**Background**
We treat stroke patients at home and in small clinics, and we build our own field equipment. Many patients can't open or close the affected hand. Our therapists need a powered hand exoskeleton for the right hand that moves all five digits, either by itself or in answer to the patient's muscle signals. Our control unit already exists.

**Goals**
- Drive each digit separately, both ways, and report its position and force.
- Bend each finger from straight to at least 70° at the knuckle and 80° at the middle joint, and the thumb to at least 50° at each of two joints.
- Go from open to closed in 3 s or less.
- Hold 0.45 kg at each fingertip and 0.8 kg at the thumb's tip, anywhere in the travel.
- Suit adults with finger joints up to 20 mm wide and a thumb joint up to 23 mm, and hands of different length.

**Constraints**
- Build 20 a year.
- No more than 700 g on the hand.
- No longer than 300 mm with the fingers straight, leads apart, and no more than 50 mm above the back of the hand.
- Supply: 12 V, 15 W in all. Each digit's leads end in one keyed plug of 2 x 5 ways at 2.54 mm pitch, and leave toward the forearm.
- A fault in the controller must not bend a joint past its range.
- If power fails, the digits stay where they are, and a helper can free the hand without tools.
- Nothing may nip the skin.
- Indoor use, in contact with skin. Whatever lies under the wrist and palm must wipe clean.
- Our own workshop repairs it, with ordinary hand tools.

The designer's answer:

**What the hand asks for**

1. **Load cases.** The tip load acts 10.5 mm beyond the middle joint, so with a 34.5 mm first segment it acts 45 mm from the knuckle. At 4.5 N that is 0.2 N m. The thumb needs 8 N at 42.5 mm, or 0.34 N m. The harder cases are a motor that stalls against a blocked digit, and the straps that hold the device down.

**Ten joints, five motors**

2. **One linear actuator for each digit, on the back of the hand.** A motor at every joint means ten motors, and at the knuckles the digits stand only about 26 mm apart. Cables from the forearm would lighten the hand, but 180° of bends at a friction of 0.1 multiplies the pull by e^0.314 = 1.37. That error changes with posture and spoils the force reading. A second actuator for each digit would add 5 x 40 = 200 g.

3. **Two four-bars in series.** A slider pushes a link, which turns a rocker. Rocker, coupler and first cuff form one four-bar; coupler, tip link and tip cuff form the next. A finger's slider travels 29 mm and bends the knuckle by 80° and the middle joint by 90°. The thumb's travels 23 mm for 60° and 58°.

4. **A plain hinge above the wearer's knuckle.** A linkage that turns about the real joint would avoid sliding on the skin, but it adds links to each digit where neighbouring cuffs already pass with less than 1 mm. So the cuff shifts along the finger, by up to the hinge's height above the real joint. That height must be worked out, and reduced if the skin is dragged.

**Force without a load cell**

5. **Actuator.** I buy a 12 V unit with lead screw and position sensor: 31 N rated, 42 N at stall, 13 mm/s without load. The tip moves fastest near the closed end. There 1 mm of slider turns a finger's knuckle by 3.9° and its tip cuff by 9.4°, which moves the tip by about 3.3 mm, so 31/3.3 = 9 N reaches the fingertip before friction. The thumb gets 31/2.9 = 11 N. A 30 mm stroke is too short, because the rod must also load the spring at both ends: 29 + 2 x 2.1 = 33 mm. The 50 mm size fits. A 100 mm one would add 50 mm and break the length limit.

6. **Series spring.** A stiff load cell would let a small position error drive the force to stall. A spring of 1.4 mm wire, 6 mm mean diameter and 8.75 coils gives 79,000 x 1.4⁴/(8 x 6³ x 8.75) = 20 N/mm. Two sensors, one on the rod and one on the slider, read its stretch. Its end turns widen to 9 mm and are pinched between plates, so it pushes and pulls. At 31 N they carry about 320 MPa against 325 MPa for endless reversals, too close to trust, so the end turns must be smaller or the wire thicker. At stall they carry 430 MPa, so the controller must not stall as a habit.

7. **Ball guide.** The push link slopes by up to 19°, which puts 42 x 0.34 = 14 N across the slider at stall. A size 5 guide takes that off the actuator's rod. Its 49 mm rail leaves the 19 mm carriage 0.5 mm spare at each end.

**Stops that a fault can't pass**

8. **Metal stops on the digit's side of the spring.** Open, the slider's sole meets a fixed post. Closed, the rocker lands on the knuckle block. The thumb closes earlier, so its rocker has a hump 13 mm from the pivot. It lands with 42 x 13.3/13 = 43 N.

**Holding on without hurting**

9. **Frame.** Four finger modules fan out on a back plate of 2.5 mm 6061-T6, bent at R6.5. The thumb's module hangs on a bent-down flange. Each module has a 3 mm bar of 7075-T6, widened to 13 mm at its front screw, where it bends most. Keyways in the bar line up the rail and the brackets.

10. **Straps.** Four fingers at 4.5 N press with 18 N, 162 mm ahead of the wrist strap. The palm strap is 69 mm ahead of it and must hold 18 x 162/69 = 42 N. At full rated drive force I estimate 98 N of hold-down, or 90 N of tension, so the palm strap is rated at 100 N of tension and the wrist strap at 70 N. All four at stall need 90 x 42/31 = 122 N, and more than 70 N at the wrist, so both straps, their fittings and the back plate must be sized for that. Silicone pads spread the pull and wipe clean.

11. **Shell and cuffs.** A resin shell with a 2.4 mm wall lies on the hand. Its four screws each have three seats 3.5 mm apart, which helps to suit it to hands of different length. Cuffs are resin too, and turn on 3.96 mm steel journals in 4 mm bores. With the digit straight, the first cuff's roof stays 8 mm from the knuckle block and 5.9 mm from the tip cuff's roof.

12. **Release.** The lead screws hold 22 N unpowered, which is 22/3.3 = 6.7 N at a fingertip and 22/2.9 = 7.6 N at the thumb in the worst pose. Since they hold the digits where they stop, every cuff band and strap opens by hook and loop.

**Making twenty a year**

- Plates, bars, rockers, couplers, wiper strips and spring plates: laser-cut, then drilled, reamed or milled; the back plate is also folded. This suits flat shapes with holes square to the sheet.
- Brackets, forks, buckle and arched links: milled from 6061-T6, with the linkage's pivot bores reamed.
- Pins and bushes: turned from 303 stainless steel. Shell stops: turned from 6061-T6.
- Springs: coiled from spring steel wire.
- Shell and cuffs: printed in resin, with the cuffs' pivots reamed afterwards.
- Pads: pressed in two-part moulds, the only moulds needed.
- Straps, bands and tapes: cut to length; straps and tapes are sewn.
- Bought: actuators, guides, position sensors, strap anchors and ring, lead bushes, plugs, dowels and other fasteners.

**Leads**

- Each actuator's six-wire ribbon leaves at its rear. The sensor's three-core lead runs under the actuator through silicone bushes. Both end in the digit's plug.

**Assembly and service**

1. Fit standoffs, shell stops, anchors and buckle to the back plate.
2. Build each module on its bar: guide, sensor, stop, cradle, fork, rocker bracket, actuator.
3. Mount the little finger's module, then its slider bracket and spring coupling.
4. Join cuffs, knuckle block, coupler and tip link aside. Screw the block down, then pin in the rocker and push link.
5. Repeat for ring, middle and index. Pin screws face the thumb, so that side must still be free. The thumb's module comes last.
6. Fit the shell, straps, pads and plugs.

An inner actuator comes out only after the shell and the modules on its thumb side. That is the price of the close spacing.

**Check against the brief**

- Separate drive, position and force: met, with one actuator and two position readings for each digit. Each 0.1 mm of sensor error shifts the force by 2 N, so its accuracy must be worked out.
- Range: met. Fingers 80° and 90° against 70° and 80°, thumb 60° and 58° against 50°.
- Time: met without load, 29/13 = 2.2 s. To be tested on stiff hands: if speed falls evenly to zero at 42 N, a steady pull above about 11 N at the rod takes longer than 3 s, and needs a more powerful actuator.
- Tip load: met by calculation, about 9 N at a finger (4.4 N needed) and 11 N at the thumb (7.8 N) in the worst pose, before friction. The resin cuffs' strength at stall must still be calculated.
- Joint width: just met for the thumb, missed for the fingers. Comfort is to be tested. To seat a round 23 mm joint 7 mm deep, the thumb's tip cuff is 2 x √(11.5² - 4.5²) = 21.2 mm wide inside, with nothing to spare for printing, so it must be drawn wider; at 20.6 mm the joint would enter only 6.4. A finger's tip cuff is 18.2 mm wide inside, so a 20 mm joint enters only 5.9 of its 7 mm. It must be 2 x √(10² - 3²) = 19.1 mm wide inside, 0.9 mm more. That also widens the first cuffs and uses up the gap between neighbours, so the finger modules must move apart by at least as much.
- Hand length: not shown. Three shell settings give 7 mm, but the cuffs' joints keep one spacing, 34.5 mm on three fingers. Which lengths to suit must be asked, and cuffs and tip links made in sizes; to be tested on patients.
- Mass: missed. Actuators 200 g, the rest of the modules about 355 g, plates 113 g, shell, straps and small parts about 80 g: roughly 750 g, against 700 g allowed and my first budget of 680 g. The whole back plate is the main cause, and I keep it for strength. At least 50 g, and what covers and a thicker and wider plate add, must come off the modules, by titanium screws and slimmer bars and brackets. A new sum must show that this is enough before the plate is cut.
- Length: met, about 265 of 300 mm. Height: met, about 42 of 50 mm.
- Supply: met, but narrowly. 5 x 0.246 A x 12 V = 14.8 W of 15 W with all five at stall. Motors vary by more than that margin, so the controller must cap the total. The slider sensors also need 3.3 V at 5 mA, which the control unit must give. Plugs: met.
- Overtravel: met by the metal stops.
- Power failure: met for the fingers, which hold 6.7 N against 4.4 N. Narrowly missed for the thumb: at full load in the worst pose it needs 7.8 N, and the screw alone holds 7.6 N. Its linkage must move the tip clearly less than 22/7.8 = 2.8 mm per millimetre of slider, at the cost of a longer travel.
- Release: met.
- Nipping: missed. Neighbouring cuffs pass closely, and index and thumb can meet tip to tip. No stop prevents that, so the controller must halt both and open the finger first. In case it fails, the tip cuffs need soft caps; whatever it does, the finger modules must stand farther apart, by a gap to be found on real hands. Bent fingers hardly spread, so whatever room they don't allow must come from thinner sides on the cuffs. The open links and sliders can nip a helper's fingers too, and need covers. The model below lacks every change called for here and above; this one, the next and the back plate's must be made before a patient wears it.
- Skin contact: not shown. Resin, silicone and fabrics must be grades proven to ISO 10993.
- Cleaning: missed. The wrist and palm pads wipe clean, but the webbing beyond them and the fabric bands need washing or changing. The straps must be of coated webbing, which bends less easily round the bars, and close with buckles that open by hand: the hook and loop tapes now under the hand can't be wiped clean.
- Repair with hand tools: met, but slow for inner modules.
- Back plate: missed. I estimate about 205 MPa with both straps at full rating, against a yield of 240 MPa. Opening all five digits at rated force on top of that would pass yield in single corners. Straps are closed snug, not hauled tight, and the controller limits the force. The plate must be thick enough to stay well below yield under both loads, even at stall, without that help; each 0.5 mm adds a fifth to its mass.

design.py (build123d, millimetres) builds the pieces and their assembly, and ends with product, the parts list, where each made piece names the folder of its shop programs. Its other words: bodies: what moves as one, the first standing still; joins: how the copies of a body hold; joints: a tree, each at 0 in the pose drawn; stops: copies that meet at the end of a range; loops: pins that close a linkage; springs: their two ends; cables: drawn only; order: each copy with the way it comes from, and how far; show: about six seconds of the product at work; stands: false if it is held, hung or bolted down; mounted: what a wall, door or bench holds; along: threaded on before the wire is fixed; in_place: wound, tied or threaded where it sits; yearly: how many are made in a year; spec: the ratings, loads, sizes and flows of such a product; drives: what moves each axis; tools: tool points with their payload. Part 1 of 3:

FILE: design.py
"""Five-digit hand rehabilitation exoskeleton, right hand: each digit has a linear actuator, a series spring and two four-bars."""
from functools import cache
from math import atan2, cos, degrees, dist, hypot, radians, sin, sqrt

from build123d import *


# ---- Digit module: x toward the wrist from the actuator's rear eye, z up from the base bar's underside
AXIS_Z = 19
BASE_T, BASE_W = 3, 8
FRONT_PAD, MID_PAD, REAR_PAD = (-181, -169, 16), (-53, -42, 11), (-9.5, 2, 12)  # from x, to x, width
NECK_X, NECK_W = -166, 9
MOUNT_PAD, MOUNT_TAPER_X = (-163, -158, 13), -148  # the bar bends most at its front screw, and is wider there
KEYWAY_Z, KEY_H, KEY_PLAY = 2.5, 0.4, 0.04
FRONT_KEY_W, REAR_KEY_W, KEYWAY_ENDS_X = 5, 3, (-104, -55)  # a keyway from each end of the bar lines up the rail and every bracket
BRACKET_T, FOOT_T, SOLE_T = 1.5, 1.8, 1.5  # under the screw heads: front brackets, rear feet, slider
M2_TAP, M2_CLOSE, M2_CLEAR, M2_SINK_D, M3_CLEAR, M4_CLEAR = 1.6, 2.2, 2.4, 4.5, 3.4, 4.5
WAFER_D, WAFER_H, WAFER_LENGTHS = 5.5, 0.5, {"Joint screw": 3, "Slider screw": 3.5, "Knuckle screw": 4}  # M2 screws with thin, wide heads
PAD_SCREW_Y, ROCKER_SCREW_X = 6, -171.5
CRADLE_SCREW = (-45, 3)
FORK_SCREW = (-6.5, 3.3)
FRONT_MOUNT_X = -161.8
REAR_MOUNT_X = -39
LEAD_Z, LEAD_D, LEAD_HOLE, BUSH_D, BUSH_L = 7.6, 1.6, 2.5, 2.8, 5  # way for the sensor's lead

# Actuator: Actuonix L12-50, eyes for M4, 102 mm apart when it is fully in
HOUSING_X, HOUSING_STEP_X, HOUSING_W, HOUSING_TOP = (-41.5, -4.5), -33, 14.9, 10.5
HOUSING_HALF, LID_T, SEAM_W = 7.5, 1.5, 0.2
CASE_SCREWS = [(x, z) for x in (HOUSING_STEP_X + 0.3, HOUSING_X[1] - 1.3) for z in (HOUSING_TOP - 1.2, 1.4 - HOUSING_HALF)]
CASE_SCREW_D, CASE_SCREW_L, CASE_HEAD_D, CASE_HEAD_H = 1.2, 4, 2.2, 0.5
TUBE_W, TUBE_END_X, TUBE_SEAT_L, CAP_T, CAP_PEG_X, CAP_SEAT_L = 12, -96, 5, 1.5, -92.5, 6.5
ROD_D, ROD_LENGTH, EYE_D, ROD_EYE_W, REAR_EYE_W = 9, 65.5, 4.25, 6, 8
ROD_STUD_D, ROD_STUD_X = 6, (4.5, 11.5)  # the rod end's thread
RIBBON_Z, WIRE_D = AXIS_Z + 6.5, 1.1

# Size 5 miniature ball guide: rail holes at 15 mm; two M2 holes in the carriage, 8 mm apart and 1.5 deep
RAIL_X, RAIL_W, RAIL_H = (-159.5, -110.5), 5, 3.7
RAIL_BORE_D, RAIL_BORE_H, RAIL_HEAD_D, RAIL_HEAD_H, RAIL_SCREW_L, CARRIAGE_THREAD_L = 3.6, 0.8, 3, 0.6, 5, 1.5
RAIL_SCREWS_X = (-150, -135, -120)
CARRIAGE_L, CARRIAGE_STEEL_L, CARRIAGE_W, CARRIAGE_SCREW_Y = 19, 10, 12, 4
CARRIAGE_TOP, END_CAP_L = KEYWAY_Z + 6, (CARRIAGE_L - CARRIAGE_STEEL_L) / 2
SEAL_SCREW_Y, SEAL_SCREW_Z, SEAL_SCREW_D, SEAL_SCREW_L, SEAL_HEAD_D, SEAL_HEAD_H = 4.3, 6, 1.2, 6, 2.2, 0.4

# Linear potentiometer: a screw holds its rear end, and the slider stop's lip its front end
SENSOR_X, SENSOR_W, SENSOR_TOP, SENSOR_SCREW_X = (-106, -59), 8, 8.5, -56.5
WIPER_PEG_D = 2

# Slider stop: its nose reaches over the guide's end cap and meets the slider's sole when the digit is straight
OPEN_X = -134.5  # the slider's pin at this stop
STOP_POST_L, STOP_LIP_L, STOP_NOSE_T = 4, 2, 1.3
STOP_SCREW_X = SENSOR_X[0] - STOP_POST_L / 2  # from below

# Slider and spring coupling: x from the slider's pin
CARRIAGE_X, UPRIGHT_X, CLEVIS_X, ROD_EYE_X, WIPER_X = 14, 4, 22.5, 29.5, 72
PLATE_W, PLATE_H, PLATE_R, PLATE_T, CLAMP_T = 13.4, 15.4, 2, 1.5, 2
PLATE_SCREWS = [(y, z) for y in (-4.5, 4.5) for z in (-5.7, 5.7)]
SOLE_END_X, SOLE_TOP = CARRIAGE_X + CARRIAGE_STEEL_L / 2, CARRIAGE_TOP + SOLE_T
LEDGE_X, LEDGE_Z = 9.1, -7.8  # a ledge that keeps the two lower nuts from turning
EYE_PLAY = 0.05  # taken up when the screw clamps the eye between its cheeks
CHEEK_R, CHEEK_T, CHEEK_GAP = 3.3, 1.5, ROD_EYE_W + EYE_PLAY
STRIP_T, STRIP_W = 0.5, 4
SPRING_R, SPRING_WIRE, SPRING_COILS, SPRING_TRAVEL = 3, 1.4, 8.75, 2.2
HOOP_R, SPRING_CLOCK = 4.5, 45  # the wider end turns, and their turn about the axis
PLATE_SLOT_W, PLATE_RECESS_D = 2 * SPRING_R + SPRING_WIRE + 0.2, 2 * HOOP_R + SPRING_WIRE + 0.3
PLATE_RECESS_H = SPRING_WIRE - 0.1  # the recess is shallower than the wire
SPRING_X = UPRIGHT_X + PLATE_T
SPRING_L = CLEVIS_X - SPRING_X
SPRING_PITCH, FLARE_R = (SPRING_L - SPRING_WIRE) / SPRING_COILS, (HOOP_R + SPRING_R) / 2

# Cradle and rear fork
CRADLE_POST_T, CRADLE_HEAD_L, CRADLE_W, CRADLE_HEAD_Z, CRADLE_GAP, CRADLE_R = 2, 5.5, 15, (AXIS_Z - 8, AXIS_Z - 2.5), TUBE_W + 0.1, 0.8
FORK_POST_T, FORK_EYE_R, FORK_GAP, FORK_FLOOR_Z, FORK_BLEND = 4, 4, REAR_EYE_W + EYE_PLAY, AXIS_Z - 5, 2.2
FORK_BOSS_L = 1.5  # it lengthens the thread in the far cheek

# Linkage. Pins: A slider, O rocker pivot, B and C on the rocker, D on the first cuff, E on the coupler,
# F on the tip cuff, M knuckle, P middle joint
PIN_O, PIN_M = (-166.5, 6.5), (-178.5, -3)
LINK_T, FORK_W, SLOT_W, EYE_R, SLOT_DEPTH = 2, 4.2, 2.2, 2.4, 4
DRIVE_Y, FINGER_Y = -1.1, 1.1  # rocker and coupler pass each other side by side
BORE_D, PIN_D, PIN_HEAD_D, PIN_HEAD_H, PIN_PLAY = 3, 2.96, 4.6, 1, 0.1
PIN_CHAMFER, SLEEVE_CHAMFER, LEAD_IN = 0.2, 0.15, 0.3
PIN_FLATS = 4  # a spanner holds the pin while its screw is turned
PIN_THREAD_L, PIN_DRILL_L = 3.6, 4.7
DOWEL_D, DOWEL_L, DOWEL_RUN_D, DOWEL_SEAT_D = 2.5, 4, 2.6, 2.47
PUSH_BORES, ROCKER_BORES, COUPLER_BORES, TIP_BORES = (BORE_D,) * 2, (BORE_D,) * 3, (BORE_D, BORE_D, DOWEL_RUN_D), (DOWEL_SEAT_D, BORE_D)
BLOCK_L, BLOCK_GAP, BLOCK_W = 5, FRONT_PAD[2] + 0.2, 20.6
ROCKER_PLATE_X, ROCKER_FLOOR_Z = (PIN_M[0] + BLOCK_L / 2, FRONT_PAD[1]), BASE_T + 0.8  # the rocker's bracket butts on the knuckle block
RIB_END_Z = 5  # each of its ears runs on as a rib, past the screws to the foot's front edge
PUSH_L, PUSH_ARCH = 20, 28
# travel: the slider's pin between its two stops. It bends a knuckle from 0 to 80 degrees, a middle joint from 0 to 90, and the thumb to 60.
# width: over the tip cuff; the thumb's seats a joint of 23 mm, a finger's is still 0.9 mm too narrow for one of 20; room: inside the first cuff; slot: for its band
FINGER = dict(OB=19, OC=24, BC=14, CD=30.5, E=(22.5, 18.5), D=(-17, 34.5), MP=34.5, EF=31.6, arch=22, hollow=28, toe=9.5, heel=8,
              width=21.4, room=19, slot=(-26, -11), travel=(-163.5, OPEN_X))
LITTLE = dict(FINGER, D=(-17.5, 33.5), MP=31.5, EF=28.8, arch=20, toe=7, slot=(-24, -9.5))
THUMB = dict(OB=18, OC=21.5, BC=14, CD=27.5, E=(22.5, 16.5), D=(-15, 30.5), MP=32, EF=28.9, arch=24, hollow=24, toe=9, heel=7.5,
             width=24.4, room=20.6, slot=(-24.5, -10), travel=(-157.5, OPEN_X))
KINDS = {"finger": FINGER, "little": LITTLE, "thumb": THUMB}
PIN_F = (-6.5, 12.5)
# Pin E lies between the cheeks of the first cuff's lug; its place is what gives these ranges
ROCKER_HOLLOW, COUPLER_HOLLOW = 29.5, 60  # in the fist, a finger rocker's hollow edge lies on the knuckle block
SPUR_L, SPUR_R = 13, 1.5  # a hump on that edge of the thumb's rocker, so far from its pivot, lands there at 60 degrees of bend

# Cuffs: x toward the wrist from the cuff's own pivot, z toward the back of the digit
CUFF_CEILING_Z, CUFF_HEM_Z, CUFF_R, CUFF_INNER_R, CUFF_EDGE_R = 5, -2, 5.5, 3, 0.9
CUFF_ROOF_Z, THUMB_TIP_ROOF_Z = 9, 7.5  # a roof carries its lug across to its ears; the thumb's tip bends least and is loaded least
CUFF_FRONT_X, CUFF_REAR_X = 4.3, -3.2  # the walls' ends, each from its pivot
KNUCKLE_GAP, SCALLOP_R = 8, 6  # between its ears the roof stays this far from the knuckle block, so that it can't nip the skin
RELIEF_L, RELIEF_ANGLE = 2, 20  # and its ceiling rises to that edge, which stays off the skin
TIP_CUFF_X, TIP_WALL, TIP_EDGE_R, TIP_SLOT_L = (-17, -1.6), 1.6, 0.7, 8.4
TIP_WEB_T = 2  # webs tie the ears of a finger's tip cuff to its roof; between them the roof stays clear of the first cuff and the skin
EAR_R, EAR_T, EAR_PLAY = 4, 1.8, 0.2  # EAR_T: at the middle joint; the knuckle's ears are thicker
LUG_W, LUG_R, LUG_GAP, LUG_BOSS_GAP = 8, 2.9, 4.8, 2.4
CUFF_BLEND, TIP_BLEND = 3, 1.5  # at the roots of the ears and the lug
BAND_T, BAND_W, TIP_BAND_W, TIP_BAND_X, BAND_SLOT_Z, BAND_SLOT_H, BAND_SAG_Z = 0.8, 13, 7, -10.5, 3.6, 2.4, -5.8
BAND_RECESS = 1.2  # the first cuff's band lies below its ears, clear of the next finger
# Each ear turns on a steel journal and is kept on it by a flush wafer screw with a white head
JOURNAL_D, JOURNAL_BORE, JOURNAL_HOLE, JOURNAL_CHAMFER = 3.96, 4, 2.1, 0.1
JOURNAL_L = {"M": 1.9, "P": EAR_PLAY + EAR_T - WAFER_H}
JOINT_HEAD_D, JOINT_HEAD_H, JOINT_FLATS, POCKET_PLAY = 5.5, 0.5, 4.5, 0.2

# ---- Frame: z = 0 on the back plate's top, which stands HEIGHT above the floor
HEIGHT = 70
SHEET_T, BEND_R, THUMB_PLATE_T = 2.5, 6.5, 2  # over the shell the top is whole, and carries the straps' pull from flange to flange
BEND_OUT = BEND_R + SHEET_T
FINGER_PLACES = [(0, -25.5, 2.5), (-2, -7, 0), (2, 10, -3), (5, 30, -5)]  # rear eye x, y and fan angle: index to little
FLANGE_YAW, THUMB_DROOP = 4.5, 7.5
THUMB_FLANGE = Pos(-80, -53.5) * Rot(0, 0, FLANGE_YAW)  # on the outer face, y inward
STRAP_FLANGE = Pos(-90, 53) * Rot(0, 0, 180 - FLANGE_YAW)
THUMB_FLANGE_U, STRAP_FLANGE_U, STRAP_FLANGE_Z = (-44, 48), (-29, 35), -28
THUMB_ON_FLANGE = Pos(108, -THUMB_PLATE_T, -26.5) * Rot(0, -THUMB_DROOP, 0) * Rot(90, 0, 0)
PLATE_FRONT = [(-164.5, -37), (-168.3, 4), (-159.5, 48)]
PLATE_REAR_CORNER = (-28, 41)
FRONT_WINDOWS_X, FRONT_WINDOWS_Y = (-153.5, -132), [(-30, -19), (-14, 0), (6, 21), (27, 42)]
STRAP_NECK, STRAP_NECK_R = 2, 1.5  # the top's edge stands back from the strap flange's bend, and runs into it with a radius
BEND_WINDOWS_U, BEND_WINDOW_IN, BEND_WINDOW_Z, ROOT_R = [(-30.5, -5), (8, 35.5)], 17, -10, 4  # ROOT_R: in the corners that the straps load
STRIP_ENDS_U = sorted([*THUMB_FLANGE_U, *BEND_WINDOWS_U[0], *BEND_WINDOWS_U[1]])
BEND_STRIPS = [*[(THUMB_FLANGE, us) for us in zip(STRIP_ENDS_U[::2], STRIP_ENDS_U[1::2])], (STRAP_FLANGE, STRAP_FLANGE_U)]
FLANGE_OUTLINE = [(-44, -19), (-55, -19), (-58, -46), (-25, -43), (-22, -49.5), (4, -46), (6, -51.5), (32, -51.5), (35, -39.5), (73, -35), (73, -27), (52, -26), (48, -14)]
FLANGE_WINDOWS = [[(-35, -15), (-16, -15), (-15, -33), (-35, -35.5)], [(-0.5, -16), (12.5, -16), (13.5, -26.5), (0, -28)],
                  [(26.5, -14.5), (42, -14.5), (43.5, -22), (26.5, -23.5)]]
FLANGE_SLOT = ((-18, -45), (-2, -43), 2.4)
WRIST_U, WRIST_SLOT_Z, WRIST_SLOT_H = 19, -46.5, 3
STOPS_U, STOP_Z, STOP_D, STOP_L, STOP_CHAMFER = (-8, 20.5), -17.5, 10, 5, 0.4
BUCKLE_SCREWS = [(-47.5, -23), (-40, -23)]
ANCHORS_U, ANCHOR_Z = (-20.5, 25), -22
THUMB_PLATE_OUTLINE = [(-166, -4.5), (-35, -4.5), (-35, 4.5), (-62, 4.5), (-66, 12), (-116, 12), (-116, 7), (-153, 7), (-155, 12), (-166, 12)]
THUMB_PLATE_SCREWS = [(-160, 9), (-110, 9), (-72, 9)]
THUMB_PLATE_WINDOW = ((-112, -66), (-2, 4))  # under the base bar

# Hand shell: x, outer y at the thumb side and at the little finger's side, top z
SHELL_ROWS = [(-142, -34, 44, -4), (-112, -41, 44, -4), (-82, -44.5, 43.5, -5), (-52, -43.5, 42, -5.5), (-21, -39, 40, -4.5)]
SHELL_WALL, SHELL_THUMB_R, SHELL_SIDE_R, SHELL_THUMB_RIM, SHELL_SIDE_RIM = 2.4, 17, 8, -22.5, -30
SHELL_KNEE_Z, SHELL_CORNER_R, SHELL_RIM_R = -12, 9, 1
SHELL_SCREWS = [(-121, -25), (-83, -24), (-108, 32.5), (-85, 32.5)]
STANDOFF_D, STANDOFF_L = 4.2, 4  # self-clinching, M3: each washer is screwed down on one, so that the resin is held but not crushed
SHELL_RECESS, SHELL_SEAT_Z, WASHER_T = (17, 8.5), -STANDOFF_L, 0.5
SHELL_SEAT_D, SHELL_SEATS, SHELL_SEAT_PITCH = 4.6, 3, 3.5  # each slot is a row of seats for its standoff, so that a setting can't slip

# Straps: in their own upright planes, y across the hand. Straps are drawn as they lie round a hand, and bands with their spare length wound on
# Four fingers at their rated force need 98 N of hold-down at the palm and 59 N at the wrist
STRAP_PULL = {"wrist": 70, "palm": 100}  # N
WEB_W, WEB_T, BAR_T, BAR_H, LAP_GAP = 15, 1, 4, 3.5, 0.1
WRIST_PLANE = THUMB_FLANGE * Pos(WRIST_U, 0)
PALM_PLANE = Pos(-130, 0) * Rot(0, 0, -15)
BUCKLE_AT, BUCKLE_T, BUCKLE_GAP, BUCKLE_R = (-51, -19.5), 6, WEB_W + 1.5, 1  # y and z of the bar
BUCKLE_BAR_D, BUCKLE_BAR_L, BUCKLE_SEAT_D, BUCKLE_DRILL_L = 3, 22, 2.97, 24.5
BUCKLE_Z, BUCKLE_ROOF_Z, BUCKLE_TAB_T, BUCKLE_TAB_U = (-6.5, 6), 3, 5.5, -36.5  # z from the bar
RING_L, RING_W, RING_BAR = 23.5, 13.5, 3.4
TAB_L, TAB_DROOP, TAB_WAIST_R = 12, 15, 3  # the ring stands off the flange by the room for its tab's two bar tacks
TAB_BAR = (SHEET_T / 2, (WRIST_SLOT_Z - WRIST_SLOT_H / 2 + min(z for _, z in FLANGE_OUTLINE)) / 2)  # the flange's strip under its slot
ANCHOR_W, ANCHOR_SLOT, ANCHOR_BAR_Z = 25, (18, 4), -32  # z: the top of its bar
ARCS = {"wrist": 85, "palm": 95}
TAILS, TAIL_KNEE, TAIL_KNEE_R = {"wrist": 16, "palm": 18}, 6, 2  # the end that is turned round the anchor's bar and bar-tacked to the strap
HOOK_T, LOOP_T, HOOK_START = 1.5, 0.8, 5  # hook tape all along each strap, and loop tape under its free end
PAD_W, PAD_T, PAD_TAB_W, PAD_TAB_AT, PAD_TAB_GAP, PAD_PINCH = 23, 2.6, 9, 0.29, 9, 0.3
PADS = {"wrist": (68, 0), "palm": (90, 3)}  # length, and shift from the strap's middle toward the little finger

DIGITS = [("index", "finger", -157), ("middle", "finger", -157), ("ring", "finger", -153.5), ("little", "little", -157), ("thumb", "thumb", -138.5)]  # with the slider pin's x
MODULES = [Pos(x, y) * Rot(0, 0, fan) for x, y, fan in FINGER_PLACES] + [THUMB_FLANGE * THUMB_ON_FLANGE]
TO_MINUS_Y, TO_PLUS_Y, TO_MINUS_X, TO_PLUS_X, DOWN = Rot(90, 0, 0), Rot(-90, 0, 0), Rot(0, -90, 0), Rot(0, 90, 0), Rot(180, 0, 0)  # where a piece's z points


# ---------------------------------------------------------------- plane geometry
def meet(p, r, q, s, side=1):
    """The point r from p and s from q, on the left (1) or right (-1) of p to q."""
    d = dist(p, q)
    along = (r * r - s * s + d * d) / (2 * d)
    return turned(p, heading(p, q), (along, side * sqrt(r * r - along * along)))


def heading(p, q):
    return degrees(atan2(q[1] - p[1], q[0] - p[0]))


def turned(origin, angle, p):
    c, s = cos(radians(angle)), sin(radians(angle))
    return (origin[0] + p[0] * c - p[1] * s, origin[1] + p[0] * s + p[1] * c)


def between(p, q, part):
    return (p[0] + (q[0] - p[0]) * part, p[1] + (q[1] - p[1]) * part)


def linkage(kind, slider_x):
    """Every pin of a digit as (x, z), and the bend of its two cuffs."""
    k, a = KINDS[kind], (slider_x, AXIS_Z)
    b = meet(PIN_O, k["OB"], a, PUSH_L)
    c = meet(PIN_O, k["OC"], b, k["BC"])
    d = meet(PIN_M, hypot(*k["D"]), c, k["CD"])
    knuckle = heading(PIN_M, d) % 360 - heading((0, 0), k["D"])
    e, p = turned(c, heading(c, d), k["E"]), turned(PIN_M, knuckle, (-k["MP"], 0))
    f = meet(p, hypot(*PIN_F), e, k["EF"])
    tip = heading(p, f) % 360 - heading((0, 0), PIN_F)
    return dict(A=a, B=b, C=c, D=d, E=e, F=f, M=PIN_M, O=PIN_O, P=p, knuckle=knuckle, tip=tip)


def link_face(pins, sides):
    """Eyes at the pins, counter-clockwise. Each side is straight (0), hollow (a radius) or arched (a negative radius)."""
    runs = []
    for p, q, radius in zip(pins, pins[1:] + pins[:1], sides):
        if radius:
            reach = abs(radius + EYE_R)
            centre = meet(p, reach, q, reach, -1 if radius > 0 else 1)
            part = EYE_R / (radius + EYE_R)
            crown = turned(centre, heading(centre, between(p, q, 0.5)), (abs(radius), 0))
            runs.append((between(p, centre, part), crown, between(q, centre, part)))
        else:
            start, end = (turned(e, heading(p, q), (0, -EYE_R)) for e in (p, q))
            runs.append((start, None, end))
    with BuildSketch() as face:
        with BuildLine():
            for pin, before, (start, crown, end) in zip(pins, runs[-1:] + runs[:-1], runs):
                first = heading(pin, before[2])
                ThreePointArc(before[2], turned(pin, first + (heading(pin, start) - first) % 360 / 2, (EYE_R, 0)), start)
                ThreePointArc(start, crown, end) if crown else Line(start, end)
        make_face()
    return face.sketch


def rounded(points, radius):
    with BuildSketch() as face:
        with BuildLine():
            Polyline(*points, close=True)
        make_face()
        fillet(face.vertices(), radius)
    return face.sketch


def box(xs, ys, radius=0):
    corners = [(xs[0], ys[0]), (xs[1], ys[0]), (xs[1], ys[1]), (xs[0], ys[1])]
    if radius:
        return rounded(corners, radius)
    with BuildSketch() as face:
        with BuildLine():
            Polyline(*corners, close=True)
        make_face()
    return face.sketch


def tape_runs(wheels):
    """The straight runs of a tape's middle line round wheels (y, z, radius); a negative radius turns it clockwise."""
    runs = []
    for (*p, r), (*q, s) in zip(wheels, wheels[1:]):
        length = sqrt(dist(p, q) ** 2 - (s - r) ** 2)
        way = heading(p, q) - degrees(atan2(s - r, length))
        runs.append((turned(p, way, (0, -r)), turned(q, way, (0, -s)), way))
    return runs


def tape_turns(wheels):
    """The signed angle through which the tape turns at each wheel between its ends."""
    ways = [run[2] for run in tape_runs(wheels)]
    return [(b - a) % 360 if wheel[2] > 0 else -((a - b) % 360) for a, b, wheel in zip(ways, ways[1:], wheels[1:])]


def tape(wheels, thickness, width):
    """Webbing or tape laid along its wheels in the YZ plane."""
    runs, turns = tape_runs(wheels), tape_turns(wheels)
    with BuildPart() as part:
        with BuildSketch(Plane.YZ):
            with BuildLine():
                rims = []
                for side in (thickness / 2, -thickness / 2):
                    lines = [(turned(a, way, (0, side)), turned(b, way, (0, side))) for a, b, way in runs]
                    for a, b in lines:
                        Line(a, b)
                    for before, after, run, turn, (*centre, r) in zip(lines, lines[1:], runs, turns, wheels[1:]):
                        ThreePointArc(before[1], turned(centre, run[2] + turn / 2, (0, side - r)), after[0])
                    rims.append((lines[0][0], lines[-1][1]))
                for a, b in zip(*rims):
                    Line(a, b)
            make_face()
        extrude(amount=width / 2, both=True)
    return part.part


def flat(place, point):
    return tuple((place * Pos(*point)).position)


def side_plane(y):
    """A sketch plane with the module's x and z, at y; it extrudes toward -y."""
    return Plane.XZ.offset(-y)


def bore_tool(d, depth):
    """What a pin's bore takes away: its mouth, with a lead-in, is at the origin, and it runs toward -z."""
    with BuildPart() as tool:
        with BuildSketch(Plane.XZ):
            with BuildLine():
                Polyline((0, 0), (d / 2 + LEAD_IN, 0), (d / 2, -LEAD_IN), (d / 2, -depth), (0, -depth), close=True)
            make_face()
        revolve(axis=Axis.Z)
    return tool.part


# ---------------------------------------------------------------- frame
def mount_holes():
    """The modules' front screws are tapped into the plate; the rear ones pass through it."""
    return [[flat(m, (x, 0, 0))[:2] for m in MODULES[:4]] for x in (FRONT_MOUNT_X, REAR_MOUNT_X)]


def thumb_plate_holes():
    return [flat(THUMB_ON_FLANGE, (x, y, 0))[::2] for x, y in THUMB_PLATE_SCREWS]


THUMB_MOUNT = flat(THUMB_ON_FLANGE, (REAR_MOUNT_X, 0, 0))[::2]


def plate_top():
    def on(flange, u, inward):
        return flat(flange, (u, inward, 0))[:2]

    (t0, t1), (s0, s1) = THUMB_FLANGE_U, STRAP_FLANGE_U
    neck = [on(THUMB_FLANGE, t0, BEND_OUT + 12), on(STRAP_FLANGE, s0, BEND_OUT + STRAP_NECK), on(STRAP_FLANGE, s1, BEND_OUT + STRAP_NECK)]
    with BuildSketch() as top:
        with BuildLine():
            ThreePointArc(*PLATE_FRONT)
            Polyline(PLATE_FRONT[0], neck[0], on(THUMB_FLANGE, t0, BEND_OUT), on(THUMB_FLANGE, t1, BEND_OUT), on(THUMB_FLANGE, t1, BEND_OUT + 4), PLATE_REAR_CORNER,
                     neck[1], on(STRAP_FLANGE, s0, BEND_OUT), on(STRAP_FLANGE, s1, BEND_OUT), neck[2], PLATE_FRONT[2])
        make_face()
        fillet([v for v in top.vertices() if min(dist((v.X, v.Y), c) for c in (PLATE_FRONT[0], PLATE_FRONT[2], PLATE_REAR_CORNER, neck[0])) < 0.01], ROOT_R)
        fillet([v for v in top.vertices() if min(dist((v.X, v.Y), c) for c in neck[1:]) < 0.01], STRAP_NECK_R)
        add([box(FRONT_WINDOWS_X, ys, 3) for ys in FRONT_WINDOWS_Y], mode=Mode.SUBTRACT)
        add([THUMB_FLANGE * box(us, (0, BEND_WINDOW_IN), ROOT_R) for us in BEND_WINDOWS_U], mode=Mode.SUBTRACT)
        with Locations(*mount_holes()[1]):
            Circle(M2_CLEAR / 2, mode=Mode.SUBTRACT)
    return top.sketch


def thumb_flange_face():
    """In the flange's u and z."""
    with BuildSketch() as face:
        with BuildLine():
            Polyline((THUMB_FLANGE_U[0], -BEND_OUT), *FLANGE_OUTLINE, (THUMB_FLANGE_U[1], -BEND_OUT), close=True)
        make_face()
        root = face.vertices().sort_by_distance(FLANGE_OUTLINE[0])[0]
        fillet([v for v in face.vertices() if v.Y < -BEND_OUT - 1 and v != root], 2)
        fillet(face.vertices().sort_by_distance(FLANGE_OUTLINE[0])[0], ROOT_R)
        add([rounded(window, 2.5) for window in FLANGE_WINDOWS] + [box(us, (BEND_WINDOW_Z, 0), -BEND_WINDOW_Z - BEND_OUT) for us in BEND_WINDOWS_U], mode=Mode.SUBTRACT)
        with Locations(between(*FLANGE_SLOT[:2], 0.5)):
            SlotCenterToCenter(dist(*FLANGE_SLOT[:2]), FLANGE_SLOT[2], rotation=heading(*FLANGE_SLOT[:2]), mode=Mode.SUBTRACT)
        with Locations((WRIST_U, WRIST_SLOT_Z)):
            SlotCenterToCenter(WEB_W + 1, WRIST_SLOT_H, mode=Mode.SUBTRACT)
    return face.sketch


def strap_flange_face():
    with BuildSketch() as face:
        add(box(STRAP_FLANGE_U, (STRAP_FLANGE_Z, -BEND_OUT)))
        fillet(face.vertices().group_by(Axis.Y)[0], 3)
    return face.sketch


def make_back_plate():
    thumb, strap = (Plane(flange * Plane.XZ.location) for flange in (THUMB_FLANGE, STRAP_FLANGE))
    with BuildPart() as plate:
        extrude(plate_top(), SHEET_T, dir=(0, 0, -1))
        for flange, (u0, u1) in BEND_STRIPS:
            with BuildSketch(Plane(flange * Plane.YZ.offset(u0).location)):
                with Locations((BEND_OUT, -BEND_OUT)):
                    Circle(BEND_OUT)
                    Circle(BEND_R, mode=Mode.SUBTRACT)
                    Rectangle(BEND_OUT, BEND_OUT, align=(Align.MAX, Align.MIN), mode=Mode.INTERSECT)
            extrude(amount=u1 - u0)
        with BuildSketch(thumb):
            add(thumb_flange_face())
            with Locations(*[(u, STOP_Z) for u in STOPS_U]):
                Circle(M4_CLEAR / 2, mode=Mode.SUBTRACT)
            with Locations(*BUCKLE_SCREWS):
                Circle(1.5, mode=Mode.SUBTRACT)  # M3
            with Locations(*thumb_plate_holes()):
                Circle(1, mode=Mode.SUBTRACT)  # M2
            with Locations(THUMB_MOUNT):
                Circle(M2_CLEAR / 2, mode=Mode.SUBTRACT)
        extrude(amount=-SHEET_T)
        with BuildSketch(strap):
            add(strap_flange_face())
            with Locations(*[(u, ANCHOR_Z) for u in ANCHORS_U]):
                Circle(M4_CLEAR / 2, mode=Mode.SUBTRACT)
        extrude(amount=-SHEET_T)
        with Locations(*mount_holes()[0]):
            Hole(1, SHEET_T)  # M2
        with Locations(*SHELL_SCREWS):
            Hole(STANDOFF_D / 2, SHEET_T)
    return plate.part


def thumb_plate_face():
    with BuildSketch() as face:
        add(rounded(THUMB_PLATE_OUTLINE, 1.5))
        add(box(*THUMB_PLATE_WINDOW, 2), mode=Mode.SUBTRACT)
        with Locations(*THUMB_PLATE_SCREWS, (REAR_MOUNT_X, 0)):
            Circle(M2_CLEAR / 2, mode=Mode.SUBTRACT)
    return face.sketch


def make_thumb_plate():
    with BuildPart() as plate:
        extrude(thumb_plate_face(), THUMB_PLATE_T, dir=(0, 0, -1))
        with Locations((FRONT_MOUNT_X, 0)):
            Hole(1)  # M2
    return plate.part


def shell_body(inset):
    """The room over the back of the hand, lofted through the shell's rows."""
    with BuildPart() as body:
        for x, y0, y1, top in SHELL_ROWS:
            with BuildSketch(Plane.YZ.offset(x)) as section:
                add(box((y0 + inset, y1 - inset), (SHELL_SIDE_RIM - 5 - inset, top - inset)))
                fillet(section.vertices().group_by(Axis.Y)[-1].sort_by(Axis.X)[0], SHELL_THUMB_R - inset)
                fillet(section.vertices().group_by(Axis.Y)[-1].sort_by(Axis.X)[-1], SHELL_SIDE_R - inset)
        loft()
    return body.part


def make_hand_shell():
    front, rear = SHELL_ROWS[0][0] + 1, SHELL_ROWS[-1][0] - 1
    with BuildPart() as blank:
        for rim, lean, way in ((SHELL_THUMB_RIM, (6, 0), 1), (SHELL_SIDE_RIM, (3, 7), -1)):
            with BuildSketch(Plane.XZ) as side:
                with BuildLine():
                    Polyline((front, 0), (front, SHELL_KNEE_Z), (front + lean[0], rim), (rear - lean[1], rim), (rear, SHELL_KNEE_Z), (rear, 0), close=True)
                make_face()
                fillet(side.vertices().group_by(Axis.Y)[0], SHELL_CORNER_R)
                fillet([v for v in side.vertices() if abs(v.Y - SHELL_KNEE_Z) < 0.01], 5)
            extrude(amount=60 * way)
    with BuildPart() as pads:  # they bear on the back plate
        with BuildSketch(Plane.XY.offset(-SHEET_T)):
            with Locations(*SHELL_SCREWS):
                SlotOverall(SHELL_RECESS[0] + 4, SHELL_RECESS[1] + 4)
        extrude(amount=-12)
        add(shell_body(SHELL_WALL / 2), mode=Mode.SUBTRACT)
    with BuildPart() as shell:
        add(shell_body(0))
        add(shell_body(SHELL_WALL), mode=Mode.SUBTRACT)
        add(blank.part, mode=Mode.INTERSECT)
        skins = shell.faces().filter_by(GeomType.BSPLINE)
        fillet([edge for face in shell.faces() - skins for edge in face.edges() if edge in skins.edges()], SHELL_RIM_R)
        add(pads.part)
        with BuildSketch(Plane.XY.offset(SHELL_SEAT_Z)):
            with Locations(*SHELL_SCREWS):
                SlotOverall(*SHELL_RECESS)
        extrude(amount=-12, mode=Mode.SUBTRACT)
        with BuildSketch():
            with Locations(*SHELL_SCREWS):
                with GridLocations(SHELL_SEAT_PITCH, 0, SHELL_SEATS, 1):
                    Circle(SHELL_SEAT_D / 2)
        extrude(amount=-12, mode=Mode.SUBTRACT)
    return shell.part


def make_shell_stop():
    with BuildPart() as stop:
        Cylinder(STOP_D / 2, STOP_L, align=(Align.CENTER, Align.CENTER, Align.MIN))
        chamfer(stop.edges().filter_by(GeomType.CIRCLE), STOP_CHAMFER)
        Hole(2)  # M4
    return stop.part


# ---------------------------------------------------------------- straps
def anchor_bar(plane, u):
    """The wheel on which a strap turns round its anchor's bar; the bar crosses the strap's plane aslant."""
    ends = [flat(plane.inverse() * STRAP_FLANGE, (u + du, -BAR_T / 2, 0)) for du in (-1, 1)]
    slant = (ends[1][1] - ends[0][1]) / (ends[1][0] - ends[0][0])
    y = ends[0][1] - ends[0][0] * slant
    reach = hypot(BAR_T / 2 + abs(slant) * WEB_W / 2, BAR_H / 2 - 1)
    return (y, ANCHOR_BAR_Z - BAR_H / 2, -(max(reach, BAR_H / 2) + WEB_T / 2))


def strap_bars(name):
    """The wheels at the thumb side's bar and at the anchor's bar, and the centre of the strap's arc between them."""
    if name == "wrist":
        first, last = (*turned(TAB_BAR, -TAB_DROOP, (TAB_L + RING_W - RING_BAR, 0)), -(RING_BAR + WEB_T) / 2), anchor_bar(WRIST_PLANE, ANCHORS_U[0])
    else:
        first, last = (*BUCKLE_AT, -(BUCKLE_BAR_D + WEB_T) / 2), anchor_bar(PALM_PLANE, ANCHORS_U[1])
    return first, last, meet(first[:2], hypot(ARCS[name] - first[2], 2), last[:2], hypot(ARCS[name] - last[2], 2))


def on_arc(name, angle, along, out):
    """A point so far along a strap's arc from an angle, and so far outside its middle line."""
    return turned(strap_bars(name)[2], angle + degrees(along / ARCS[name]), (ARCS[name] + out, 0))


def strap_wheels(name):
    """From the free end, back over the pad's tabs and round the thumb side's bar, then under the hand and round the anchor's bar to the sewn lap."""
    first, last, centre = strap_bars(name)
    arc, anchor, outer, lap = ARCS[name], heading(centre, last[:2]), WEB_T + HOOK_T + LOOP_T, WEB_T + LAP_GAP
    return [(*on_arc(name, anchor, -TAILS[name] - 0.5, outer + 0.01), 0), (*centre, -arc - outer), first, (*centre, arc), last,
            (*on_arc(name, anchor, -TAIL_KNEE, lap + TAIL_KNEE_R + 0.01), TAIL_KNEE_R), (*centre, -arc - lap), (*on_arc(name, anchor, -TAILS[name], lap + 0.01), 0)]


def pad_angle(name):
    first, last, centre = strap_bars(name)
    return heading(centre, between(first, last, 0.5)) + degrees(PADS[name][1] / ARCS[name])


def tab_angles(name):
    """Where the pad's two pairs of tabs lie on the strap's arc."""
    return [pad_angle(name) + degrees(way * PAD_TAB_AT * PADS[name][0] / ARCS[name]) for way in (-1, 1)]


def hook_wheels(name):
    """Hook tape on the strap's outside, from the thumb side's bar to the sewn lap."""
    (first, last, centre), out = strap_bars(name), (WEB_T + HOOK_T) / 2
    start, end = (on_arc(name, heading(centre, bar[:2]), along, out + 0.01) for bar, along in ((first, HOOK_START), (last, -TAILS[name] - 0.5)))
    return [(*start, 0), (*centre, ARCS[name] + out), (*end, 0)]


def hook_notches():
    """Round one pair of the pad's tabs; x along the tape."""
    with BuildSketch() as notches:
        with Locations((0, -(PAD_TAB_GAP + WEB_W) / 2), (0, (PAD_TAB_GAP + WEB_W) / 2)):
            Rectangle(PAD_TAB_W + 1, WEB_W + 0.4)
    return notches.sketch


def hook_tape(name):
    """It runs on between the pad's tabs, and lies level with them."""
    with BuildPart() as hooks:
        add(tape(hook_wheels(name), HOOK_T, WEB_W))
        for angle in tab_angles(name):
            extrude(strap_place(name, angle) * Rot(0, 0, 90) * hook_notches(), 3 * HOOK_T, both=True, mode=Mode.SUBTRACT)
    return hooks.part


def loop_wheels(name):
    """Loop tape on the inside of the strap's free end, as far as the thumb side's bar."""
    wheels, inward = strap_wheels(name)[:3], (WEB_T + LOOP_T) / 2
    (start, _, way), (_, end, last_way) = tape_runs(wheels)
    return [(*turned(start, way, (0, -inward)), 0), (*wheels[1][:2], wheels[1][2] + inward), (*turned(end, last_way, (-HOOK_START, -inward)), 0)]


def make_wrist_strap():
    return tape(strap_wheels("wrist"), WEB_T, WEB_W)


def make_palm_strap():
    return tape(strap_wheels("palm"), WEB_T, WEB_W)


def make_wrist_hook_tape():
    return hook_tape("wrist")


def make_palm_hook_tape():
    return hook_tape("palm")


def make_wrist_loop_tape():
    return tape(loop_wheels("wrist"), LOOP_T, WEB_W)


def make_palm_loop_tape():
    return tape(loop_wheels("palm"), LOOP_T, WEB_W)


def tab_wheels():
    """Webbing that goes twice through the flange's slot and the ring, and is bar-tacked twice through all its layers at the waist."""
    lap = WEB_T + LAP_GAP
    flange, ring = (hypot(SHEET_T, 2 * (WRIST_SLOT_Z - TAB_BAR[1]) - WRIST_SLOT_H) + WEB_T) / 2, (RING_BAR + WEB_T) / 2
    near, far, pinch = TAB_L / 2 - 1.5, TAB_L / 2 + 2, lap / 2 + TAB_WAIST_R
    wheels = [(far, lap / 2, 0)]
    for out in (0, lap):
        waist = out - TAB_WAIST_R
        wheels += [(near, pinch, waist), (0, 0, flange + out), (near, -pinch, waist), (far, -pinch, waist), (TAB_L, 0, ring + out), (far, pinch, waist + lap)]
    wheels[-1] = (near, 2.5 * lap, 0)
    return [(*turned(TAB_BAR, -TAB_DROOP, wheel[:2]), wheel[2]) for wheel in wheels]


def make_ring_tab():
    return tape(tab_wheels(), WEB_T, WEB_W)


def strap_pad(name):
    """A soft pad with four tabs that hook round the strap and pinch it; its origin is on the strap's middle line."""
    length, arc, seat = PADS[name][0], ARCS[name], WEB_T / 2
    axis = Axis((0, 0, arc), (1, 0, 0))
    with BuildSketch(Plane.XZ) as sole:
        add(box((-PAD_W / 2, PAD_W / 2), (seat, seat + PAD_T), 1))
    with BuildSketch(Plane.XZ) as hooks:
        add(box((-PAD_W / 2 + 0.5, PAD_W / 2 - 0.5), (-seat - HOOK_T, seat + 1.6), 1.5))
        add([box((-WEB_W / 2 - 0.4, WEB_W / 2 + 0.4), (PAD_PINCH - seat, seat)), box((-PAD_TAB_GAP / 2, PAD_TAB_GAP / 2), (-5, 5))], mode=Mode.SUBTRACT)
    with BuildPart() as pad:
        revolve(sole.sketch.rotate(axis, -35), axis, 70)
        with BuildSketch():
            RectangleRounded(PAD_W + 0.2, length, 5)
        extrude(amount=20, both=True, mode=Mode.INTERSECT)
        for along in (-PAD_TAB_AT * length, PAD_TAB_AT * length):
            revolve(hooks.sketch.rotate(axis, degrees((along - PAD_TAB_W / 2) / arc)), axis, degrees(PAD_TAB_W / arc))
    return pad.part


def make_wrist_pad():
    return strap_pad("wrist")


def make_palm_pad():
    return strap_pad("palm")


def strap_place(name, angle):
    return Pos(0, *on_arc(name, angle, 0, 0)) * Rot(angle + 90, 0, 0)


BUCKLE = PALM_PLANE * Pos(0, *BUCKLE_AT)
BUCKLE_SEAT = BUCKLE.inverse() * THUMB_FLANGE * Pos(0, SHEET_T)  # the flange's inner face


def buckle_outline():
    """The fork stands square to the palm strap, and its tab lies on the flange."""
    def crossing(y, inward):
        p, q = (flat(BUCKLE_SEAT, (u, inward, 0))[:2] for u in (0, 1))
        return between(p, q, (y - p[1]) / (q[1] - p[1]))

    nose, half = -BUCKLE_BAR_L / 2, BUCKLE_T / 2
    heel, knee = crossing(-half, 0), crossing(half, BUCKLE_TAB_T)
    with BuildSketch() as face:
        with BuildLine():
            Polyline((nose, half), (nose, -half), heel, *[flat(BUCKLE_SEAT, (BUCKLE_TAB_U, inward, 0))[:2] for inward in (0, BUCKLE_TAB_T)], knee, close=True)
        make_face()
        fillet([v for v in face.vertices() if min(dist((v.X, v.Y), p) for p in (heel, knee)) > 0.01], BUCKLE_R)
        fillet(face.vertices().sort_by_distance(knee)[0], ROOT_R)
    return face.sketch


def make_palm_buckle():
    """Its origin is the middle of its bar, which is pressed into both cheeks."""
    with BuildPart() as buckle:
        extrude(Pos(0, 0, BUCKLE_Z[0]) * buckle_outline(), BUCKLE_Z[1] - BUCKLE_Z[0], dir=(0, 0, 1))
        with BuildSketch(Plane.XZ):
            add(box((-BUCKLE_GAP / 2, BUCKLE_GAP / 2), (2 * BUCKLE_Z[0], BUCKLE_ROOF_Z), BUCKLE_R))
        extrude(amount=BUCKLE_T, both=True, mode=Mode.SUBTRACT)
        add(Pos(-BUCKLE_BAR_L / 2, 0) * TO_MINUS_X * bore_tool(BUCKLE_SEAT_D, BUCKLE_DRILL_L), mode=Mode.SUBTRACT)
        with Locations(*[BUCKLE_SEAT * Pos(u, BUCKLE_TAB_T, z) * TO_PLUS_Y for u, z in BUCKLE_SCREWS]):
            Hole(M3_CLEAR / 2)
    return buckle.part


def make_strap_anchor():
    """Bought. Its origin is its screw hole, on the face that lies on the flange."""
    bar, half = ANCHOR_BAR_Z - ANCHOR_Z, ANCHOR_W / 2
    with BuildPart() as anchor:
        with BuildSketch(Plane.XZ):
            add(rounded([(-5.5, 5), (5.5, 5), (half, -3), (half, bar - BAR_H), (-half, bar - BAR_H), (-half, -3)], 2.5))
            add(box((-ANCHOR_SLOT[0] / 2, ANCHOR_SLOT[0] / 2), (bar, bar + ANCHOR_SLOT[1]), 0.8), mode=Mode.SUBTRACT)
            Circle(M4_CLEAR / 2, mode=Mode.SUBTRACT)
        extrude(amount=BAR_T)
    return anchor.part


def make_strap_ring():
    """Bought, for 15 mm webbing."""
    with BuildPart() as ring:
        with BuildSketch():
            RectangleRounded(RING_L, RING_W, RING_BAR + 0.8)
            RectangleRounded(RING_L - 2 * RING_BAR, RING_W - 2 * RING_BAR, 0.8, mode=Mode.SUBTRACT)
        extrude(amount=RING_BAR / 2, both=True)
        fillet(ring.edges().group_by(Axis.Z)[0] + ring.edges().group_by(Axis.Z)[-1], RING_BAR / 2 - 0.1)
    return ring.part


# ---------------------------------------------------------------- fixed pieces of a module
def both(x, y):
    return [(x, -y), (x, y)]


def base_outline():
    edge = [(FRONT_PAD[0], FRONT_PAD[2]), FRONT_PAD[1:], (FRONT_PAD[1], NECK_W), (NECK_X, NECK_W), MOUNT_PAD[::2], MOUNT_PAD[1:], (MOUNT_TAPER_X, BASE_W),
            (MID_PAD[0], BASE_W), MID_PAD[::2], MID_PAD[1:], (MID_PAD[1], BASE_W), (REAR_PAD[0], BASE_W), REAR_PAD[::2], REAR_PAD[1:]]
    with BuildSketch() as face:
        with BuildLine():
            Polyline(*[(x, -w / 2) for x, w in edge], *[(x, w / 2) for x, w in edge[::-1]], close=True)
        make_face()
        blended = [v for v in face.vertices() if FRONT_PAD[1] - 0.01 < v.X < MOUNT_TAPER_X + 0.01 and abs(v.Y) < FRONT_PAD[2] / 2 - 0.01]
        fillet([v for v in face.vertices() if v not in blended], 0.5)
        fillet([v for v in face.vertices() if min(dist((v.X, v.Y), (b.X, b.Y)) for b in blended) < 0.01], 2)
    return face.sketch


BASE_TAPS = [*both(PIN_M[0], PAD_SCREW_Y), *both(ROCKER_SCREW_X, PAD_SCREW_Y), *both(*CRADLE_SCREW), *both(*FORK_SCREW),
             *[(x, 0) for x in (*RAIL_SCREWS_X, SENSOR_SCREW_X, REAR_MOUNT_X)]]
KEYWAYS = [((FRONT_PAD[0] - 3, KEYWAY_ENDS_X[0]), FRONT_KEY_W + KEY_PLAY), ((KEYWAY_ENDS_X[1], REAR_PAD[1] + 3), REAR_KEY_W + KEY_PLAY)]


def make_base_bar():
    with BuildPart() as base:
        extrude(base_outline(), BASE_T, dir=(0, 0, 1))
        with BuildSketch(Plane.XY.offset(KEYWAY_Z)):
            add([box(xs, (-width / 2, width / 2), REAR_KEY_W / 2) for xs, width in KEYWAYS])
        extrude(amount=BASE_T, mode=Mode.SUBTRACT)
        with Locations(*BASE_TAPS):
            Hole(1)  # M2
        with Locations((FRONT_MOUNT_X, 0)):
            Hole(M2_CLOSE / 2)
        with Locations(Pos(STOP_SCREW_X, 0) * DOWN):
            CounterSinkHole(M2_CLOSE / 2, M2_SINK_D / 2, counter_sink_angle=90)
    return base.part


def key(xs, width):
    """The key under a foot, which lies in the base bar's keyway."""
    with BuildPart() as tenon:
        with BuildSketch(Plane.XY.offset(BASE_T)):
            add(box(xs, (-width / 2, width / 2)))
        extrude(amount=-KEY_H)
    return tenon.part


def make_knuckle_block():
    """A saddle over the base's front pad; the first cuff's bushes are screwed to its tapped legs, and nothing stands inside them."""
    with BuildPart() as block:
        with BuildSketch(Plane.XZ):
            add(box((-BLOCK_L / 2, BLOCK_L / 2), (PIN_M[1], BASE_T + BRACKET_T)))
            with Locations((0, PIN_M[1])):
                Circle(BLOCK_L / 2)
                Circle(1, mode=Mode.SUBTRACT)  # M2
        extrude(amount=BLOCK_W / 2, both=True)
        with Locations((0, 0, BASE_T)):
            Box(BLOCK_L, BLOCK_GAP, 10, align=(Align.CENTER, Align.CENTER, Align.MAX), mode=Mode.SUBTRACT)
        add(key((-BLOCK_L / 2, BLOCK_L / 2), FRONT_KEY_W))
        with BuildSketch(Plane.XY.offset(BASE_T)):
            with Locations(*both(0, PAD_SCREW_Y)):
                Circle(M2_CLOSE / 2)
        extrude(amount=BRACKET_T, mode=Mode.SUBTRACT)
    return block.part


def rib_slope():
    """The top of a rib, in the bracket's x and z: from where it leaves the ear to the foot's front edge."""
    return tape_runs([(0, PIN_O[1], EYE_R), (ROCKER_PLATE_X[0] - PIN_O[0], RIB_END_Z, 0)])[0]

def make_rocker_bracket():
    """Its origin is on the base's underside, under the rocker's pin."""
    x0, x1 = (x - PIN_O[0] for x in ROCKER_PLATE_X)
    with BuildPart() as bracket:
        with BuildSketch(Plane.XY.offset(BASE_T)) as foot:
            add([box((x0, x1), (-FRONT_PAD[2] / 2, FRONT_PAD[2] / 2)), box((x1, EYE_R), (DRIVE_Y - FORK_W / 2, DRIVE_Y + FORK_W / 2))])
            fillet([v for v in foot.vertices() if abs(v.X - x1) < 0.01 and abs(v.Y) < FORK_W], 1.5)
            with Locations(*both(ROCKER_SCREW_X - PIN_O[0], PAD_SCREW_Y)):
                Circle(M2_CLOSE / 2, mode=Mode.SUBTRACT)
        extrude(amount=BRACKET_T)
        add(key((x0, x1), FRONT_KEY_W))
        with BuildSketch(side_plane(DRIVE_Y)):
            crest, end, _ = rib_slope()
            with BuildLine():
                Polyline(crest, end, (x0, BASE_T), (EYE_R, BASE_T), (EYE_R, PIN_O[1]))
                RadiusArc((EYE_R, PIN_O[1]), crest, -EYE_R)
            make_face()
        extrude(amount=FORK_W / 2, both=True)
        add(Pos(0, DRIVE_Y + FORK_W / 2, PIN_O[1]) * TO_PLUS_Y * bore_tool(BORE_D, FORK_W), mode=Mode.SUBTRACT)
        with Locations((0, DRIVE_Y, ROCKER_FLOOR_Z)):
            Box(20, SLOT_W, 10, align=(Align.CENTER, Align.CENTER, Align.MIN), mode=Mode.SUBTRACT)
    return bracket.part


def make_slider_stop():
    """Its origin is on the base's underside, at its screw."""
    post = (-STOP_POST_L / 2, STOP_POST_L / 2)
    with BuildPart() as stop:
        with BuildSketch(Plane.XZ):
            add(box(post, (BASE_T, SENSOR_TOP)))
            add(box((OPEN_X + SOLE_END_X - STOP_SCREW_X, post[1] + STOP_LIP_L), (SENSOR_TOP, SENSOR_TOP + STOP_NOSE_T)))
        extrude(amount=BASE_W / 2, both=True)
        add(key(post, FRONT_KEY_W))
        Hole(1)  # M2
    return stop.part


def cradle_outline(spare=0):
    """In y and z. spare: stock under the foot, for its key."""
    (z0, z1), w, foot, gap = CRADLE_HEAD_Z, CRADLE_W / 2, MID_PAD[2] / 2, CRADLE_GAP / 2
    half = [(foot, BASE_T - spare), (foot, z0 - 2), (w, z0), (w, z1), (gap, z1), (gap, AXIS_Z - TUBE_W / 2)]
    with BuildSketch() as face:
        with BuildLine():
            Polyline(*half, *[(-y, z) for y, z in half[::-1]], close=True)
        make_face()
        fillet([v for v in face.vertices() if abs(v.Y - half[-1][1]) < 0.01], CRADLE_R)
        fillet([v for v in face.vertices() if abs(v.Y - half[1][1]) < 0.01], 2)
    return face.sketch


def make_tube_cradle():
    """Its origin is on the base's underside, in its front face."""
    length = MID_PAD[1] - MID_PAD[0]
    with BuildPart() as cradle:
        with BuildSketch(Plane.YZ):
            add(cradle_outline())
            with Locations((0, LEAD_Z)):
                Circle(LEAD_HOLE / 2, mode=Mode.SUBTRACT)
        extrude(amount=length)
        with BuildSketch(Plane.XZ):
            add(box((CRADLE_POST_T, length), (BASE_T + FOOT_T, CRADLE_HEAD_Z[0])))
            add(box((CRADLE_HEAD_L, length), (CRADLE_HEAD_Z[0], CRADLE_HEAD_Z[1])))
        extrude(amount=CRADLE_W, both=True, mode=Mode.SUBTRACT)
        add(key((0, length), REAR_KEY_W))
        with Locations(*both(CRADLE_SCREW[0] - MID_PAD[0], CRADLE_SCREW[1])):
            Hole(M2_CLEAR / 2)
    return cradle.part


def rear_fork_outline(spare=0):
    """In x and z. spare: stock under the foot, for its key."""
    with BuildSketch() as face:
        add(box(REAR_PAD[:2], (BASE_T - spare, BASE_T + FOOT_T)))
        add(box((-FORK_POST_T / 2, FORK_POST_T / 2), (BASE_T, AXIS_Z)))
        with Locations((0, AXIS_Z)):
            Circle(FORK_EYE_R)
        fillet([v for v in face.vertices() if abs(abs(v.X) - FORK_POST_T / 2) < 0.01 and (v.Y > FORK_FLOOR_Z or v.X < 0)], FORK_BLEND)
    return face.sketch


def make_rear_fork():
    with BuildPart() as fork:
        with BuildSketch(Plane.XZ):
            add(rear_fork_outline())
        extrude(amount=REAR_PAD[2] / 2, both=True)
        with BuildSketch(side_plane(REAR_PAD[2] / 2)):
            with Locations((0, AXIS_Z)):
                Circle(FORK_EYE_R)
        extrude(amount=-FORK_BOSS_L)
        add(key(REAR_PAD[:2], REAR_KEY_W))
        with Locations(side_plane(-REAR_PAD[2] / 2) * Pos(0, AXIS_Z)):
            CounterBoreHole(2, EYE_D / 2, REAR_PAD[2] / 2)  # M4 in the far cheek
        with Locations((0, 0, FORK_FLOOR_Z)):
            Box(12, FORK_GAP, 12, align=(Align.CENTER, Align.CENTER, Align.MIN), mode=Mode.SUBTRACT)
        with Locations(*both(*FORK_SCREW)):
            Hole(M2_CLEAR / 2)
        with Locations(Plane.YZ.offset(FORK_POST_T) * Pos(0, LEAD_Z)):
            Hole(LEAD_HOLE / 2)
    return fork.part


# ---------------------------------------------------------------- slider and spring coupling: origin on the actuator's axis
def make_slider_bracket():
    """Its origin is the slider's pin."""
    sole = CARRIAGE_TOP - AXIS_Z
    with BuildPart() as bracket:
        with BuildSketch(Plane.YZ.offset(UPRIGHT_X)):
            add(box((-PLATE_W / 2, PLATE_W / 2), (sole, 0)))
            RectangleRounded(PLATE_W, PLATE_H, PLATE_R)
            with Locations(*PLATE_SCREWS):
                Circle(M2_CLEAR / 2, mode=Mode.SUBTRACT)
        extrude(amount=PLATE_T)
        with BuildSketch(Plane.XY.offset(sole)):
            add(box((UPRIGHT_X, SOLE_END_X), (-PLATE_W / 2, PLATE_W / 2)))
            with Locations(*both(CARRIAGE_X, CARRIAGE_SCREW_Y)):
                Circle(M2_CLOSE / 2, mode=Mode.SUBTRACT)
        extrude(amount=SOLE_T)
        with BuildSketch(Plane.XZ):
            add(box((UPRIGHT_X, LEDGE_X), (sole, LEDGE_Z)))
        extrude(amount=PLATE_W / 2, both=True)
        with BuildSketch(side_plane(DRIVE_Y)):
            add(box((0, UPRIGHT_X), (-EYE_R, EYE_R)))
            Circle(EYE_R)
        extrude(amount=LINK_T / 2, both=True)
        add(Pos(0, DRIVE_Y + LINK_T / 2) * TO_PLUS_Y * bore_tool(BORE_D, LINK_T), mode=Mode.SUBTRACT)
    return bracket.part


def spring_plate_face():
    with BuildSketch() as face:
        RectangleRounded(PLATE_W, PLATE_H, PLATE_R)
        SlotCenterPoint((PLATE_W / 2, 0), (PLATE_W, 0), PLATE_SLOT_W, mode=Mode.SUBTRACT)
    return face.sketch


def make_spring_plate():
    """It slips over the coils from the side, and its screws pinch the spring's end turn in its recess."""
    with BuildPart() as plate:
        extrude(spring_plate_face(), CLAMP_T, dir=(0, 0, 1))
        Cylinder(PLATE_RECESS_D / 2, PLATE_RECESS_H, align=(Align.CENTER, Align.CENTER, Align.MIN), mode=Mode.SUBTRACT)
        with Locations(*PLATE_SCREWS):
            Hole(M2_CLEAR / 2)
    return plate.part


def make_spring():
    """Open coils between two flat end turns, each of which widens through half a turn to a half hoop."""
    def end_turn(z, angle, way):
        """Points from the coil outward."""
        flare = [turned((FLARE_R - SPRING_R, 0), 180 + way * a, (FLARE_R, 0)) for a in range(30, 181, 30)]
        return [(*turned((0, 0), angle, p), z) for p in flare + [turned((0, 0), way * a, (HOOP_R, 0)) for a in range(30, 181, 30)]]

    low, sweep_angle = SPRING_WIRE / 2, round(360 * SPRING_COILS)
    coil = [(*turned((0, 0), 180 + a, (SPRING_R, 0)), low + SPRING_PITCH * a / 360) for a in range(0, sweep_angle + 1, 30)]
    with BuildPart() as spring:
        with BuildLine() as wire:
            Spline(*end_turn(low, 0, -1)[::-1], *coil, *end_turn(SPRING_L - low, sweep_angle, 1))
        with BuildSketch(Plane(origin=wire.line @ 0, z_dir=wire.line % 0)):
            Circle(SPRING_WIRE / 2)
        sweep(path=wire.line, is_frenet=True)
    return spring.part


def make_rod_clevis():
    """Its origin is the rod's eye."""
    face_x = CLEVIS_X - ROD_EYE_X
    with BuildPart() as clevis:
        with BuildSketch(Plane.YZ.offset(face_x)):
            RectangleRounded(PLATE_W, PLATE_H, PLATE_R)
            with Locations(*PLATE_SCREWS):
                Circle(M2_CLEAR / 2, mode=Mode.SUBTRACT)
        extrude(amount=PLATE_T)
        for y in (-CHEEK_GAP / 2, CHEEK_GAP / 2 + CHEEK_T):
            with BuildSketch(side_plane(y)):
                add(box((face_x + PLATE_T, 0), (-CHEEK_R, CHEEK_R)))
                Circle(CHEEK_R)
                Circle(EYE_D / 2, mode=Mode.SUBTRACT)
            extrude(amount=CHEEK_T)
    return clevis.part


WIPER_REACH, WIPER_HOLE_D = WIPER_X - CARRIAGE_X, WIPER_PEG_D + 0.03


def wiper_strip_face():
    """Its origin lies between its two screws."""
    with BuildSketch() as face:
        add(box((LEDGE_X - CARRIAGE_X + 0.2, SOLE_END_X - CARRIAGE_X), (-PLATE_W / 2, PLATE_W / 2)))
        add(box((0, WIPER_REACH + 2.5), (-STRIP_W / 2, STRIP_W / 2)))
        fillet(face.vertices(), 1)
        with Locations(*both(0, CARRIAGE_SCREW_Y)):
            Circle(M2_CLEAR / 2, mode=Mode.SUBTRACT)
    return face.sketch


def make_wiper_strip():
    with BuildPart() as strip:
        extrude(wiper_strip_face(), STRIP_T, dir=(0, 0, 1))
        with Locations((WIPER_REACH, 0)):
            Hole(WIPER_HOLE_D / 2)
    return strip.part


# ---------------------------------------------------------------- links: flat in XY, the first pin at the origin
def rocker_pins(kind):
    k = KINDS[kind]
    return [(0, 0), (k["OB"], 0), meet((0, 0), k["OC"], (k["OB"], 0), k["BC"])]
